**Background**

People who furnish with dark-wood Danish sofas and armchairs of the 1960s have nowhere beside them for both a cup and the week's magazines. We want a low, square side table with a built-in magazine rack, at home among that furniture and sold through furniture shops.

We are a small cabinet shop with a machine room, CNC and hand routers, a lathe, a veneer press, steam bending, a finishing room and an upholstery corner. We buy timber, board, veneer, textiles, leather, cane, glass, fittings and metalwork from regular suppliers.

**Goals**

- Top surface 400 to 500 mm above the floor, with at least 380 x 250 mm for a cup, lamp or book.
- Holds 5 kg of A4 magazines (297 x 210 mm). A seated person takes one out from above, one-handed, without clearing the top. Allow at least 120 mm front to back for hand and magazines.
- Whatever holds the magazines comes out for cleaning or renewal at home, without tools.
- Light enough to move with one hand: 5 kg at most, empty.

**Constraints**

- Footprint within 550 x 550 mm, including anything that stands out.
- At least 100 mm free under the rack for a vacuum cleaner head.
- Carries 20 kg anywhere on the top without breaking or tipping.
- Survives a 100 N sideways knock at a foot, 20 mm above the floor.
- Heated rooms, 30 to 65 % relative humidity through the year.
- Surfaces that the owner can refresh at home.
- All timber with proof of legal, certified origin.
- 200 a year, in batches of 25 to 50.
- Works cost at most €300, with no costly special tooling.

---

**1. What the loads come to**

Five kilograms of A4 magazines make a stack about 80 mm thick (5 kg / (0.21 x 0.297 m) at 1,000 kg/m³). They weigh 50 N. The hardest case for the top is 200 N at the middle of an unsupported edge. The hardest for the frame is the knock: 100 N, 20 mm above the floor, on a leg held only near its top.

**2. Top at the back, magazines at the front**

A shelf below a full top is simple, but magazines come out from the side and the stack must be lifted. A lifting top has to be cleared first. So I fix a top over the rear of the frame and leave the front open.

The frame is 485 mm square and 450 mm high. The top with its edge strip is 430 x 282.5 mm, which leaves 148 mm to the front rail.

**3. A cloth sling, not a box**

A box with two 280 x 375 mm walls of 9 mm plywood weighs 1.3 kg in the walls alone and takes the table past 5 kg. Thinner walls weigh less, but need veneer on both faces and lipped edges, which cost money.

A U of 1 mm cotton canvas weighs about 0.2 kg and can be washed. It is 375 mm wide, so an A4 magazine on its long edge has 39 mm to spare at each end. The bottom curve has a radius of 55 mm, which takes the 80 mm stack. The ends stay open.

**4. Hanging the front edge: loops and pegs**

A bar like the one at the rear (section 5), fixed behind the front rail, would take 40 mm and more from the opening and leave less than 120 mm. Instead, three canvas loops pass through slots in the rail, and a peg lies in each loop outside.

- Each loop is 50 mm wide and 4 mm thick when pressed flat. The slot is 55 x 5 mm.
- The peg is 65 mm long and 10 mm thick: 10 mm longer and 5 mm thicker than the slot, so it cannot follow.
- Loops sit at 162.5 mm centres, which puts the outer ones flush with the sling's edges, so the corners do not droop.
- Slot mouths are rounded to 2 mm, because the canvas bends over them.

The price is that the wrapped pegs stand 9.6 mm in front of the legs, and an empty sling holds them only lightly.

**5. Hanging the rear edge: batten and loose rod**

Staples or screws would need tools. Instead, a batten runs between the side rails, 4 mm under the top. The canvas passes over it and ends in a sleeve. Empty, the sleeve is 2 mm thick and slips through the gap. With a 10 mm rod inside it is 12 mm thick and stays behind the batten. The rod is 425 mm long between rails 431 mm apart, so they keep it in.

The batten is 40 x 10 mm with half-round edges. Even with all 50 N on it, spread over the sling's width, the moment is 3.0 Nm and the stress 5 MPa (3,040 Nmm / 598 mm³). It sits 30 mm behind the top's front edge, which widens the U to 173 mm.

**6. Four legs without stretchers**

Corner blocks would show through the open front, and stretchers add timber. The joints must do the work alone.

Legs are 30 mm square and rails 24 x 55 mm. Two mortises meet inside each leg. Centred, they would give tenons averaging 14.5 mm long. Moved 5 mm outboard, they give 19.5 mm, with 6 mm of wood left outside. The tips are mitred with a small gap, so the shoulders close first.

- The knock gives 100 N x 398.5 mm = 40 Nm at the joint.
- Tenon bending: 39,850 / 2,160 mm³ = 18 MPa, against roughly 115 for rosewood.
- Glue: with the rail's lower edge as fulcrum, 23.5 mm below the tenon's middle, the pull is 1.6 kN (100 N x 375 mm / 23.5 mm). On 1,365 mm² of flat cheek that averages 1.2 MPa. It relies on tight shoulders. The pull also shears the leg's wood across its grain, where rosewood holds only about 3 MPa. Rails and tenons 15 mm shallower would raise the stress to 3.1 MPa (100 N x 390 mm / 16 mm / 780 mm²) and leave no margin, and a leg that breaks off drops the lamp or a hot drink. No table may be sold until the joints have stood the knock.

**7. Rosewood where it shows, plywood where it is wide**

Stained beech shows pale wood at every knock. Solid rosewood keeps its colour through, and the owner can re-oil it. It is dear, so sections stay slim: about 4.0 dm³ a table.

A solid top would add some 37 % to that. It would also move nearly 3 mm across its depth between seasons (about 1 % of 283 mm) and split if glued to the side rails. So the top is 12 mm plywood, bought veneered in rosewood, with a 5 mm solid lipping on its free edge.

A tongue on the other three edges is glued into the rails' grooves and keeps the frame square. A 0.5 mm dark line round the top takes up small errors. With 200 N at the middle of the free edge, and only the front 150 mm counted, bending is about 6 MPa (21,500 / 3,600 mm³), where birch plywood holds 30 or more. The same load at the middle of a side rail makes about 3.5 MPa, counting only the 12 mm of wood behind its recesses (21,250 / 6,050 mm³).

**8. Making 200 a year**

- **Legs:** sawn from planed stock, then routed. The mortises mirror each other, so one leg serves all four corners. They keep the cutter's round ends, and the tenons are rounded to suit.
- **Rails:** one section and one tenon for all four. Slots are routed half way from each face. The side rails' grooves stop 1.5 mm behind the lipping's front face, out of sight.
- **Top:** routed face down. Both cheeks of the tongue are measured from the show face, so sheet thickness does not affect flushness.
- **Lipping and batten:** planed or moulded strips, cut to length; offcuts serve.
- **Pegs:** sawn from turned rod, with the ends faced and chamfered.
- **Canvas:** sling and loops are cut flat and sewn. Bias strips bind the sling's side edges and follow its curve.
- **Finish:** oil, with glue faces left bare. Rosewood joints are cut fresh and wiped with solvent before gluing.

Bought: certified rosewood, veneered plywood, 10 mm beech dowel for the rod, canvas, thread, glue and oil.

**9. Order of assembly**

1. Glue each side rail between two legs.
2. Glue the lipping to the top, then the rear rail to its tongue.
3. Fit this unit, the front rail and the batten into one side frame. Press on the other, centre the top with 0.5 mm shims and cramp square.
4. Sand, oil and let cure.
5. Bind the sling, sew its front hem and sleeve, and sew on the loops.
6. Feed the empty sleeve back over the batten, draw it below the side rails, slide in the rod and pull it home.
7. Feed the loops through their slots. Push the outer pegs in from the middle, where the legs are not in the way.

**10. Check against the brief**

| Target | Verdict |
|---|---|
| Height 400 to 500 mm | Met: 450 |
| Top 380 x 250 mm | Met: 430 x 282 |
| 120 mm for hand and magazines | Met: 140, lipping to loop tails |
| 5 kg of A4 magazines | The stack fits and the batten is lightly stressed; seams to be tested |
| Rack out without tools | Met: three pegs and a rod |
| 5 kg empty | Estimated at 4.6 (rosewood 3.4, plywood 1.0, the rest 0.2); to be weighed, as rosewood varies in density |
| 550 x 550 mm | Met: 485 wide, 495 deep over the loops |
| 100 mm under the rack | 128 empty; stretch under load to be tested |
| 20 kg on the top | Met by calculation; the top lies inside the feet, so it cannot tip the table |
| 100 N at a foot | By calculation 1.2 MPa in the joint, against about 3 (section 6). To be tested before any table is sold: no pins or blocks back up the glue, and rosewood is oily |
| 30 to 65 % humidity | To be tested over a season; no wide solid panel is glued in |
| Surfaces refreshed at home | Met: oiled wood |
| Certified timber | Not shown yet: suppliers must first prove the origin of the rosewood, the veneered plywood and the beech |
| 200 a year, no costly tooling | Tooling met: stock cutters and simple templates. The hours for a batch of 25 to 50 are still to be worked out |
| €300 | Not costed; materials and labour must be added up before release. Served by the plywood top, slim sections, offcuts and a single leg pattern |

The weak spots I accept are the projecting pegs, their light hold when the sling is empty and the sling's open ends. The unpinned corners I don't accept yet: if the joints fail the knock, they need pins through the tenons or corner blocks.

design.py (build123d, millimetres) builds the pieces and their assembly, and ends with product, the parts list, where each made piece names the folder of its shop programs. Its other words: bodies: what moves as one, the first standing still; joins: how the copies of a body hold; joints: a tree, each at 0 in the pose drawn; holds_by: the pair that keeps a setting, or hand, or load; stops: copies that meet at the end of a range; cables: drawn only; order: each copy with the way it comes from, and how far; show: about six seconds of the product at work; comes_out: pulls right out; in_place: wound, tied or threaded where it sits; carries: the load of its use; yearly: how many are made in a year; spec: the ratings, loads, sizes and flows of such a product.

FILE: design.py
"""Rosewood side table with a canvas magazine sling, hung on three loops and pegs."""
from math import acos, cos, degrees, radians, sin, tan

from build123d import *


# Frame
WIDTH, HEIGHT = 485, 450
LEG, LEG_R, LEG_CHAMFER = 30, 1.5, 1
RAIL_T, RAIL_H, RAIL_R = 24, 55, 1
CORNER = (WIDTH - LEG) / 2  # middle of the table to the middle of a leg or rail
SHOULDER = CORNER - LEG / 2
INNER = CORNER - RAIL_T / 2

# Blind mortises that meet in the leg, and tenons with mitred tips
MORTISE_W, MORTISE_H = 8, 43
MORTISE_DROP = 31.5  # top of the frame to the middle of the mortise
OUTBOARD = 5  # the joint lies this far outside the middle of leg and rail, which lengthens the tenon
MORTISE_DEPTH = (LEG + MORTISE_W) / 2 + OUTBOARD  # ends flush with the outer wall of the other mortise
GLUE_PLAY, MITRE_GAP = 0.1, 0.5
TENON_W, TENON_H = MORTISE_W - GLUE_PLAY, MORTISE_H - GLUE_PLAY
TENON_END = CORNER - MITRE_GAP  # where the mitre crosses the rail's centre line

# Top: plywood, bought veneered in rosewood; the veneers are part of the sheet
TOP_T, TOP_DEPTH = 12, 283
REVEAL = 0.5  # dark line between top and frame; it takes up their errors, so that the shoulders close
TOP_EDGE = INNER - REVEAL
LIPPING, LIPPING_BEVEL = 5, 1
TOP_FRONT = INNER - TOP_DEPTH
CORE_FRONT = TOP_FRONT + LIPPING

# A tongue on three edges of the top is glued into grooves in the rails
GROOVE_W, GROOVE_DEPTH, GROOVE_DROP = 6, 8, 8
GROOVE_START = TOP_FRONT + 1.5  # in the side rails it stops behind the lipping
TONGUE_T, TONGUE_EDGE = GROOVE_W - GLUE_PLAY, INNER + GROOVE_DEPTH - 1

# Batten under the top, over which the canvas runs
BATTEN_W, BATTEN_T, BATTEN_GAP = 40, 10, 4  # the gap under the top passes the empty sleeve, but not the rod
HOUSING_DEPTH, HOUSING_PLAY = 12, 0.2
BATTEN_L = 2 * (INNER + HOUSING_DEPTH - 1)
BATTEN_FRONT, BATTEN_DROP = TOP_FRONT + 30, TOP_T + BATTEN_GAP + BATTEN_T / 2
BATTEN_Y, BATTEN_Z = BATTEN_FRONT + BATTEN_W / 2, HEIGHT - BATTEN_DROP

# Loose rod in the sling's rear sleeve; it bears on the back of the batten, and the side rails keep it in
ROD_D, ROD_L = 10, 425

# Pegs, loops and slots
PEG_D, PEG_L, PEG_CHAMFER = 10, 65, 0.5
LOOP_W, LOOP_PITCH, LOOP_SEAM = 50, 162.5, 5
LOOP_T = 2  # the sling's canvas with both edges folded in to the middle, as one ply
LOOPS = (-LOOP_PITCH, 0, LOOP_PITCH)
SLOT_DROP = 18
SLOT_L, SLOT_H, SLOT_R = 55, 5, 2  # slot with rounded mouths
GRIP = 0.1  # the sling's pull draws each loop tight: the canvas gives this much round the peg
MOUTH_R, EYE_R = SLOT_R + LOOP_T / 2, (PEG_D + LOOP_T) / 2 - GRIP
NECK = degrees(acos((SLOT_H / 2 + SLOT_R) / (MOUTH_R + EYE_R)))  # at which the loop opens out of its slot
PEG_Y = -CORNER - RAIL_T / 2 + SLOT_R - (MOUTH_R + EYE_R) * sin(radians(NECK))
PEG_Z = HEIGHT - SLOT_DROP

# Sling: cotton canvas, hanging in an even U
CANVAS, SLING_W, SLING_LOW, SLOPE = 1, 375, 130, 8
HEM_W, HEM_SEAMS, THREAD_D = 13, (6, 11), 0.6  # two rows of stitches, measured from the fold
CLOTH_W = SLING_W - 2 * CANVAS
TURN_DOWN = 10  # the front edge is turned down over the ends of the side hems
SLEEVE_LAP, SLEEVE_GAP = 20, 0.1  # the rear edge is turned back and sewn into a sleeve
KNEE, KNEE_R = 20, 20  # both walls hang plumb this far, behind the rails
LAP = 17.5  # the loops' tails are sewn on both sides of the front hem, and end where the wall still hangs plumb
TAIL_Y, TAIL_Z = LOOP_T / 2 - INNER, PEG_Z - SLOT_H / 2 - SLOT_R - LAP
SLING_Y, SLING_Z = -INNER + LOOP_T + 2.5 * CANVAS, TAIL_Z + LAP - 1.5 * CANVAS  # where the front wall begins
EDGE_Y, EDGE_Z = SLING_Y - 2 * CANVAS, SLING_Z - TURN_DOWN  # where the cloth begins
REAR_Y = BATTEN_FRONT - CANVAS / 2  # where the rear wall ends
slope = radians(SLOPE)
half = (REAR_Y - SLING_Y) / 2 - KNEE_R * (1 - cos(slope))
fall = SLING_Z - KNEE - KNEE_R * sin(slope) - SLING_LOW
BELLY_R = (half - fall * tan(slope)) / (cos(slope) - (1 - sin(slope)) * tan(slope))
WALL = (fall - BELLY_R * (1 - sin(slope))) / cos(slope)
NOSE_R, SLEEVE_R = (BATTEN_T + CANVAS) / 2, (ROD_D + CANVAS) / 2
ROD_Z = BATTEN_Z + NOSE_R + CANVAS + SLEEVE_GAP - SLEEVE_R
TUCK = degrees(acos((ROD_Z - BATTEN_Z) / (NOSE_R + SLEEVE_R)))  # the cloth turns down between batten and rod
ROD_BACK = (NOSE_R + SLEEVE_R) * sin(radians(TUCK))
ROD_Y = BATTEN_Y + (BATTEN_W - BATTEN_T) / 2 + ROD_BACK

# The middle line of each cloth, from its first edge: a length, or (turn to the left, radius)
HEM_RUN = [KNEE, (SLOPE, KNEE_R), WALL, (180 - 2 * SLOPE, BELLY_R), WALL, (SLOPE, KNEE_R), KNEE]
SLEEVE_RUN = [BATTEN_Z - SLING_Z, (-90, NOSE_R), BATTEN_W - BATTEN_T, (-TUCK, NOSE_R), (180 + TUCK, SLEEVE_R),
              ROD_BACK + SLEEVE_LAP]
SLING_RUN = [TURN_DOWN, (-180, CANVAS), *HEM_RUN, *SLEEVE_RUN]
LOOP_RUN = [LAP, (90, MOUTH_R), RAIL_T - 2 * SLOT_R, (NECK, MOUTH_R), (-180 - 2 * NECK, EYE_R), (NECK, MOUTH_R),
            RAIL_T - 2 * SLOT_R + 3 * CANVAS, (-90, MOUTH_R + SLOT_H - LOOP_T), LAP]

BELOW = (Align.CENTER, Align.CENTER, Align.MAX)
INNER_FACE = Plane.XZ.offset(-RAIL_T / 2)  # of a rail, looking into the wood


def make_leg():
    """Stands on its origin; the mortises face +x and +y."""
    with BuildPart() as leg:
        with BuildSketch():
            RectangleRounded(LEG, LEG, LEG_R)
        extrude(amount=HEIGHT)
        chamfer(leg.faces().filter_by(Axis.Z).edges(), LEG_CHAMFER)
        z = HEIGHT - MORTISE_DROP
        with BuildSketch(Plane((LEG / 2, -OUTBOARD, z), x_dir=(0, 0, 1), z_dir=(1, 0, 0)),
                         Plane((-OUTBOARD, LEG / 2, z), x_dir=(0, 0, 1), z_dir=(0, 1, 0))):
            SlotOverall(MORTISE_H, MORTISE_W)
        extrude(amount=-MORTISE_DEPTH, mode=Mode.SUBTRACT)
    return leg.part


def rail():
    """Lies along x under its origin; the inner face is +y."""
    with BuildPart() as bar:
        with BuildSketch(Plane.YZ):
            with Locations((0, -RAIL_H / 2)):
                RectangleRounded(RAIL_T, RAIL_H, RAIL_R)
        extrude(amount=SHOULDER, both=True)
        with BuildSketch(Plane.YZ):
            with Locations((-OUTBOARD, -MORTISE_DROP)):
                SlotOverall(TENON_H, TENON_W, rotation=90)
        extrude(amount=WIDTH / 2, both=True)
        for side in (-1, 1):
            split(bisect_by=Plane((side * TENON_END, 0, 0), z_dir=(side, 1, 0)), keep=Keep.BOTTOM)
    return bar.part


def make_front_rail():
    with BuildPart() as front:
        add(rail())
        with BuildSketch(Plane.XZ):
            with Locations([(x, -SLOT_DROP) for x in LOOPS]):
                SlotOverall(SLOT_L, SLOT_H)
        extrude(amount=RAIL_T, both=True, mode=Mode.SUBTRACT)
        mouths = [wire for face in front.faces().filter_by(Axis.Y) for wire in face.inner_wires()]
        fillet([edge for wire in mouths for edge in wire.edges()], SLOT_R)
    return front.part


def make_rear_rail():
    with BuildPart() as rear:
        add(rail())
        with BuildSketch(INNER_FACE):
            with Locations((0, -GROOVE_DROP)):
                Rectangle(WIDTH, GROOVE_W)
        extrude(amount=GROOVE_DEPTH, mode=Mode.SUBTRACT)
    return rear.part


def make_right_rail():
    """Its +x end is at the rear."""
    with BuildPart() as right:
        add(rail())
        with BuildSketch(INNER_FACE):
            with Locations(((GROOVE_START + CORNER) / 2, -GROOVE_DROP)):
                SlotOverall(CORNER - GROOVE_START, GROOVE_W)
        extrude(amount=GROOVE_DEPTH, mode=Mode.SUBTRACT)
        with BuildSketch(INNER_FACE):
            with Locations((BATTEN_Y, -BATTEN_DROP)):
                SlotOverall(BATTEN_W + HOUSING_PLAY, BATTEN_T + HOUSING_PLAY)
        extrude(amount=HOUSING_DEPTH, mode=Mode.SUBTRACT)
    return right.part


def make_left_rail():
    return mirror(make_right_rail(), Plane.YZ)


def make_top():
    """The origin is the middle of the table, in the upper face."""
    rear = (Align.CENTER, Align.MIN)
    with BuildPart() as top:
        with BuildSketch():
            with Locations((0, CORE_FRONT)):
                Rectangle(2 * TOP_EDGE, TOP_EDGE - CORE_FRONT, align=rear)
        extrude(amount=-TOP_T)
        with BuildSketch(Plane.XY.offset(-GROOVE_DROP)):
            with Locations((0, CORE_FRONT)):
                Rectangle(2 * TONGUE_EDGE, TONGUE_EDGE - CORE_FRONT, align=rear)
        extrude(amount=TONGUE_T / 2, both=True)
        with BuildSketch():
            with Locations((-CORNER, CORNER), (CORNER, CORNER)):
                RectangleRounded(LEG + 2 * REVEAL, LEG + 2 * REVEAL, LEG_R + REVEAL)
        extrude(amount=-TOP_T, mode=Mode.SUBTRACT)
    return top.part


def make_lipping():
    with BuildPart() as lipping:
        Box(2 * TOP_EDGE, LIPPING, TOP_T, align=BELOW)
        chamfer(lipping.edges().filter_by(Axis.X).group_by(Axis.Y)[0], LIPPING_BEVEL)
    return lipping.part


def make_batten():
    with BuildPart() as batten:
        with BuildSketch(Plane.YZ):
            SlotOverall(BATTEN_W, BATTEN_T)
        extrude(amount=BATTEN_L / 2, both=True)
    return batten.part


def make_rod():
    with BuildPart() as rod:
        Cylinder(ROD_D / 2, ROD_L)
    return rod.part


def make_peg():
    with BuildPart() as peg:
        Cylinder(PEG_D / 2, PEG_L)
        chamfer(peg.edges().filter_by(GeomType.CIRCLE), PEG_CHAMFER)
    return peg.part


def course(run, heading, left):
    """The edges that lie a distance to the left of a run, which starts at the origin."""
    way = Vector(1, 0).rotate(Axis.Z, heading)
    at, line = way.rotate(Axis.Z, 90) * left, []
    with BuildLine(mode=Mode.PRIVATE):
        for step in run:
            if isinstance(step, tuple):
                turn, radius = step
                line.append(JernArc(at, way, radius - (left if turn > 0 else -left), turn))
            else:
                line.append(Line(at, at + way * step))
            at, way = line[-1] @ 1, line[-1] % 1
    return line


def cloth(run, heading, thick, x0, x1):
    """A band from x0 to x1, whose middle line is a run in y and z."""
    one, other = course(run, heading, -thick / 2), course(run, heading, thick / 2)
    with BuildPart() as band:
        with BuildSketch(Plane.YZ.offset(x0)):
            with BuildLine():
                add(one + other)
                Line(one[0] @ 0, other[0] @ 0)
                Line(one[-1] @ 1, other[-1] @ 1)
            make_face()
        extrude(amount=x1 - x0, dir=(1, 0, 0))
    return band.part


def make_sling():
    """The origin is the middle of the turned-down front edge."""
    return cloth(SLING_RUN, 90, CANVAS, -CLOTH_W / 2, CLOTH_W / 2)


def make_side_hem():
    """The origin is the end of the fold; the two legs point to -x."""
    folded, edge = cloth(HEM_RUN, -90, 3 * CANVAS, -HEM_W, 0), cloth(HEM_RUN, -90, CANVAS, -HEM_W, -CANVAS)
    with BuildPart() as hem:
        add(folded)
        fillet([e for e in hem.edges().group_by(Axis.X)[-1] if e.center().Z < -CANVAS], CANVAS)
        add(edge, mode=Mode.SUBTRACT)
    return hem.part


def make_loop():
    """The origin is the end of the tail that lies on the rail."""
    return cloth(LOOP_RUN, 90, LOOP_T, -LOOP_W / 2, LOOP_W / 2)


if __name__ == "__main__":
    leg, hem, loop, peg = make_leg(), make_side_hem(), make_loop(), make_peg()
    rail_place = Pos(0, -CORNER, HEIGHT)
    assembly = Compound(children=[
        *[Rot(0, 0, a) * Pos(-CORNER, -CORNER) * leg for a in (0, 90, 180, 270)],  # Leg
        rail_place * make_front_rail(),  # Front rail-1
        Rot(0, 0, 90) * rail_place * make_right_rail(),  # Right rail-1
        Rot(0, 0, 180) * rail_place * make_rear_rail(),  # Rear rail-1
        Rot(0, 0, 270) * rail_place * make_left_rail(),  # Left rail-1
        Pos(0, 0, HEIGHT) * make_top(),  # Top-1
        Pos(0, TOP_FRONT + LIPPING / 2, HEIGHT) * make_lipping(),  # Lipping-1
        Pos(0, BATTEN_Y, BATTEN_Z) * make_batten(),  # Batten-1
        Pos(0, ROD_Y, ROD_Z) * Rot(0, 90, 0) * make_rod(),  # Rod-1
        Pos(0, EDGE_Y, EDGE_Z) * make_sling(),  # Sling-1
        Pos(-SLING_W / 2, REAR_Y, SLING_Z) * Rot(0, 0, 180) * hem,  # Side hem-1
        Pos(SLING_W / 2, SLING_Y, SLING_Z) * hem,  # Side hem-2
        *[Pos(x, TAIL_Y, TAIL_Z) * loop for x in LOOPS],  # Loop
        *[Pos(x, PEG_Y, PEG_Z) * Rot(0, 90, 0) * peg for x in LOOPS],  # Peg
    ])


def copies(name, first, last):
    return [f"{name}-{n}" for n in range(first, last + 1)]


def made(folder, material, finish):
    return {"folder": folder, "material": material, "finish": finish}


def thread(points):
    return {"d": THREAD_D, "finish": "#7d6642 fabric", "through": [["table", list(at), list(way)] for at, way in points]}


def stitching(run, heading, left, x, y, z):
    """A row of thread along a cloth whose run starts at y, z."""
    line = course(run, heading, left)
    marks = [(e, k / 4) for e in line for k in range(4 if e.length > LAP else 1)] + [(line[-1], 1)]
    return thread([((x, y + (e @ t).X, z + (e @ t).Y), (0, (e % t).X, (e % t).Y)) for e, t in marks])


def across(x, width, y, z):
    """A row of thread across a cloth."""
    return thread([((x + side * width / 2, y, z), (1, 0, 0)) for side in (-1, 1)])


BEIGE, WARM = "#c9ad7a fabric", "#6b4028 rosewood"  # top and cross rails are the lighter rosewood
RAIL_LEGS = {"Front rail-1": (1, 2), "Right rail-1": (2, 3), "Rear rail-1": (3, 4), "Left rail-1": (4, 1)}
PEG_WAYS = {1: 1, 3: -1, 2: 1}  # the outer pegs go in from the middle, clear of the legs
PEG_TRAVEL = (PEG_L + LOOP_W) / 2 - 1  # ends at the last millimetre in the loop; then the peg comes away
PEG_TO_LEG = SHOULDER - LOOP_PITCH - PEG_L / 2  # pushed outward, an outer peg meets the leg
ROD_TO_RAIL = INNER - ROD_L / 2
CROSS_SEAMS = (2, 5, 8)  # rows of stitches from either end of the cloth

product = {
    "name": "Side table with magazine sling",
    "yearly": 200,
    "pieces": {
        "Leg": made("leg", "rosewood", "rosewood"),
        "Front rail": made("front_rail", "rosewood", WARM),
        "Rear rail": made("rear_rail", "rosewood", WARM),
        "Left rail": made("left_rail", "rosewood", "rosewood"),
        "Right rail": made("right_rail", "rosewood", "rosewood"),
        "Top": made("top", "plywood", WARM),
        "Lipping": made("lipping", "rosewood", "rosewood"),
        "Batten": made("batten", "rosewood", "rosewood"),
        "Rod": made("rod", "beech", "beech"),
        "Peg": made("peg", "rosewood", "rosewood"),
        "Sling": made("sling", "fabric", BEIGE),
        "Side hem": made("side_hem", "fabric", BEIGE),
        "Loop": made("loop", "fabric", BEIGE),
    },
    "bodies": {"table": ["Top-1"], "rod": ["Rod-1"], **{f"peg {n}": [f"Peg-{n}"] for n in PEG_WAYS}},
    "joints": [
        *[{"name": f"draw peg {n}", "type": "slide", "on": "table", "moves": f"peg {n}",
           "at": [LOOPS[n - 1], PEG_Y, PEG_Z], "axis": [way, 0, 0],
           "range": [-PEG_TRAVEL if n == 2 else -PEG_TO_LEG, PEG_TRAVEL], "comes_out": True,
           "holds_by": [f"Loop-{n}", f"Peg-{n}"]} for n, way in PEG_WAYS.items()],
        {"name": "rod's end play", "type": "slide", "on": "table", "moves": "rod", "at": [0, ROD_Y, ROD_Z],
         "axis": [1, 0, 0], "range": [-ROD_TO_RAIL, ROD_TO_RAIL]},
    ],
    "stops": [
        *[{"joint": f"draw peg {n}", "at": -PEG_TO_LEG, "between": [f"Peg-{n}", at_leg]}
          for n, at_leg in ((1, "Leg-1"), (3, "Leg-2"))],
        *[{"joint": "rod's end play", "at": side * ROD_TO_RAIL, "between": ["Rod-1", at_rail]}
          for side, at_rail in ((-1, "Left rail-1"), (1, "Right rail-1"))],
    ],
    "joins": [
        *[[r, f"Leg-{n}", "glue"] for r, legs in RAIL_LEGS.items() for n in legs],
        *[[wood, "Top-1", "glue"] for wood in ("Left rail-1", "Right rail-1", "Rear rail-1", "Lipping-1")],
        *[[r, "Batten-1", "glue"] for r in ("Left rail-1", "Right rail-1")],
        *[[c, "Sling-1", "sew"] for c in [*copies("Side hem", 1, 2), *copies("Loop", 1, 3)]],
    ],
    "cables": [
        *[stitching(HEM_RUN, -90, face * 1.5 * CANVAS, side * (SLING_W / 2 - seam), SLING_Y, SLING_Z)
          for side in (-1, 1) for seam in HEM_SEAMS for face in (-1, 1)],
        *[stitching(LOOP_RUN, 90, LOOP_T / 2, x + side * (LOOP_W / 2 - LOOP_SEAM), TAIL_Y, TAIL_Z)
          for x in LOOPS for side in (-1, 1)],
        # The front hem's seam, and the rows through it and both tails of each loop
        across(0, CLOTH_W, EDGE_Y - CANVAS / 2, EDGE_Z + CROSS_SEAMS[0]),
        *[across(x, LOOP_W - 2 * LOOP_SEAM, SLING_Y + 1.5 * CANVAS + LOOP_T, EDGE_Z + seam)
          for x in LOOPS for seam in CROSS_SEAMS],
        # The sleeve's seams, and the overlocking of its edges
        *[across(0, CLOTH_W, ROD_Y - ROD_BACK - SLEEVE_LAP + seam, ROD_Z + SLEEVE_R + CANVAS / 2) for seam in CROSS_SEAMS],
        *[stitching(SLEEVE_RUN, 90, 0, side * CLOTH_W / 2, REAR_Y, SLING_Z) for side in (-1, 1)],
    ],
    "order": [
        {"put": ["Left rail-1"]},
        {"put": ["Leg-1"], "from": [0, -1, 0], "travel": 30},
        {"put": ["Leg-4"], "from": [0, 1, 0], "travel": 30},
        {"group": "top", "steps": [
            {"put": ["Top-1"]},
            {"put": ["Lipping-1"], "from": [0, -1, 0], "travel": 20},
            {"put": ["Rear rail-1"], "from": [0, 1, 0], "travel": 30}]},
        {"put": ["@top"], "from": [1, 0, 0], "travel": 40},
        {"put": ["Front rail-1", "Batten-1"], "from": [1, 0, 0], "travel": 40},
        {"group": "right side", "steps": [
            {"put": ["Right rail-1"]},
            {"put": ["Leg-2"], "from": [0, -1, 0], "travel": 30},
            {"put": ["Leg-3"], "from": [0, 1, 0], "travel": 30}]},
        {"put": ["@right side"], "from": [1, 0, 0], "travel": 40},
        {"group": "sling", "steps": [
            {"put": ["Sling-1"]},
            {"put": ["Side hem-1"], "from": [-1, 0, 0], "travel": 30},
            {"put": ["Side hem-2"], "from": [1, 0, 0], "travel": 30},
            {"put": copies("Loop", 1, 3), "from": [0, 0, 1], "travel": 30}]},
        # The empty sleeve is fed back over the batten, and the empty loops through their slots
        {"put": ["@sling"], "in_place": "threaded"},
        # The sleeve is drawn down below the side rails to take the rod, and then pulled home
        {"put": ["Rod-1"], "path": [[0, 0, -RAIL_H], [ROD_L, 0, 0]]},
        *[{"put": [f"Peg-{n}"], "path": [[way * PEG_L, 0, 0], [0, -30, 0]]} for n, way in PEG_WAYS.items()],
    ],
    "show": [{"move": {f"draw peg {n}": to}, "seconds": 1} for n in (1, 2, 3) for to in (40, 0)],
    "carries": [{"on": ["Sling-1"], "newtons": 50}, {"on": ["Top-1"], "newtons": 200}],
    "spec": {"size": [WIDTH, WIDTH, HEIGHT],  # of the frame; pegs and loops stand before it
             "loads": [{"on": "Leg-2", "newtons": 100, "way": [-1, 0, 0], "at": [WIDTH / 2, -CORNER, 20]}]},  # a kick
}
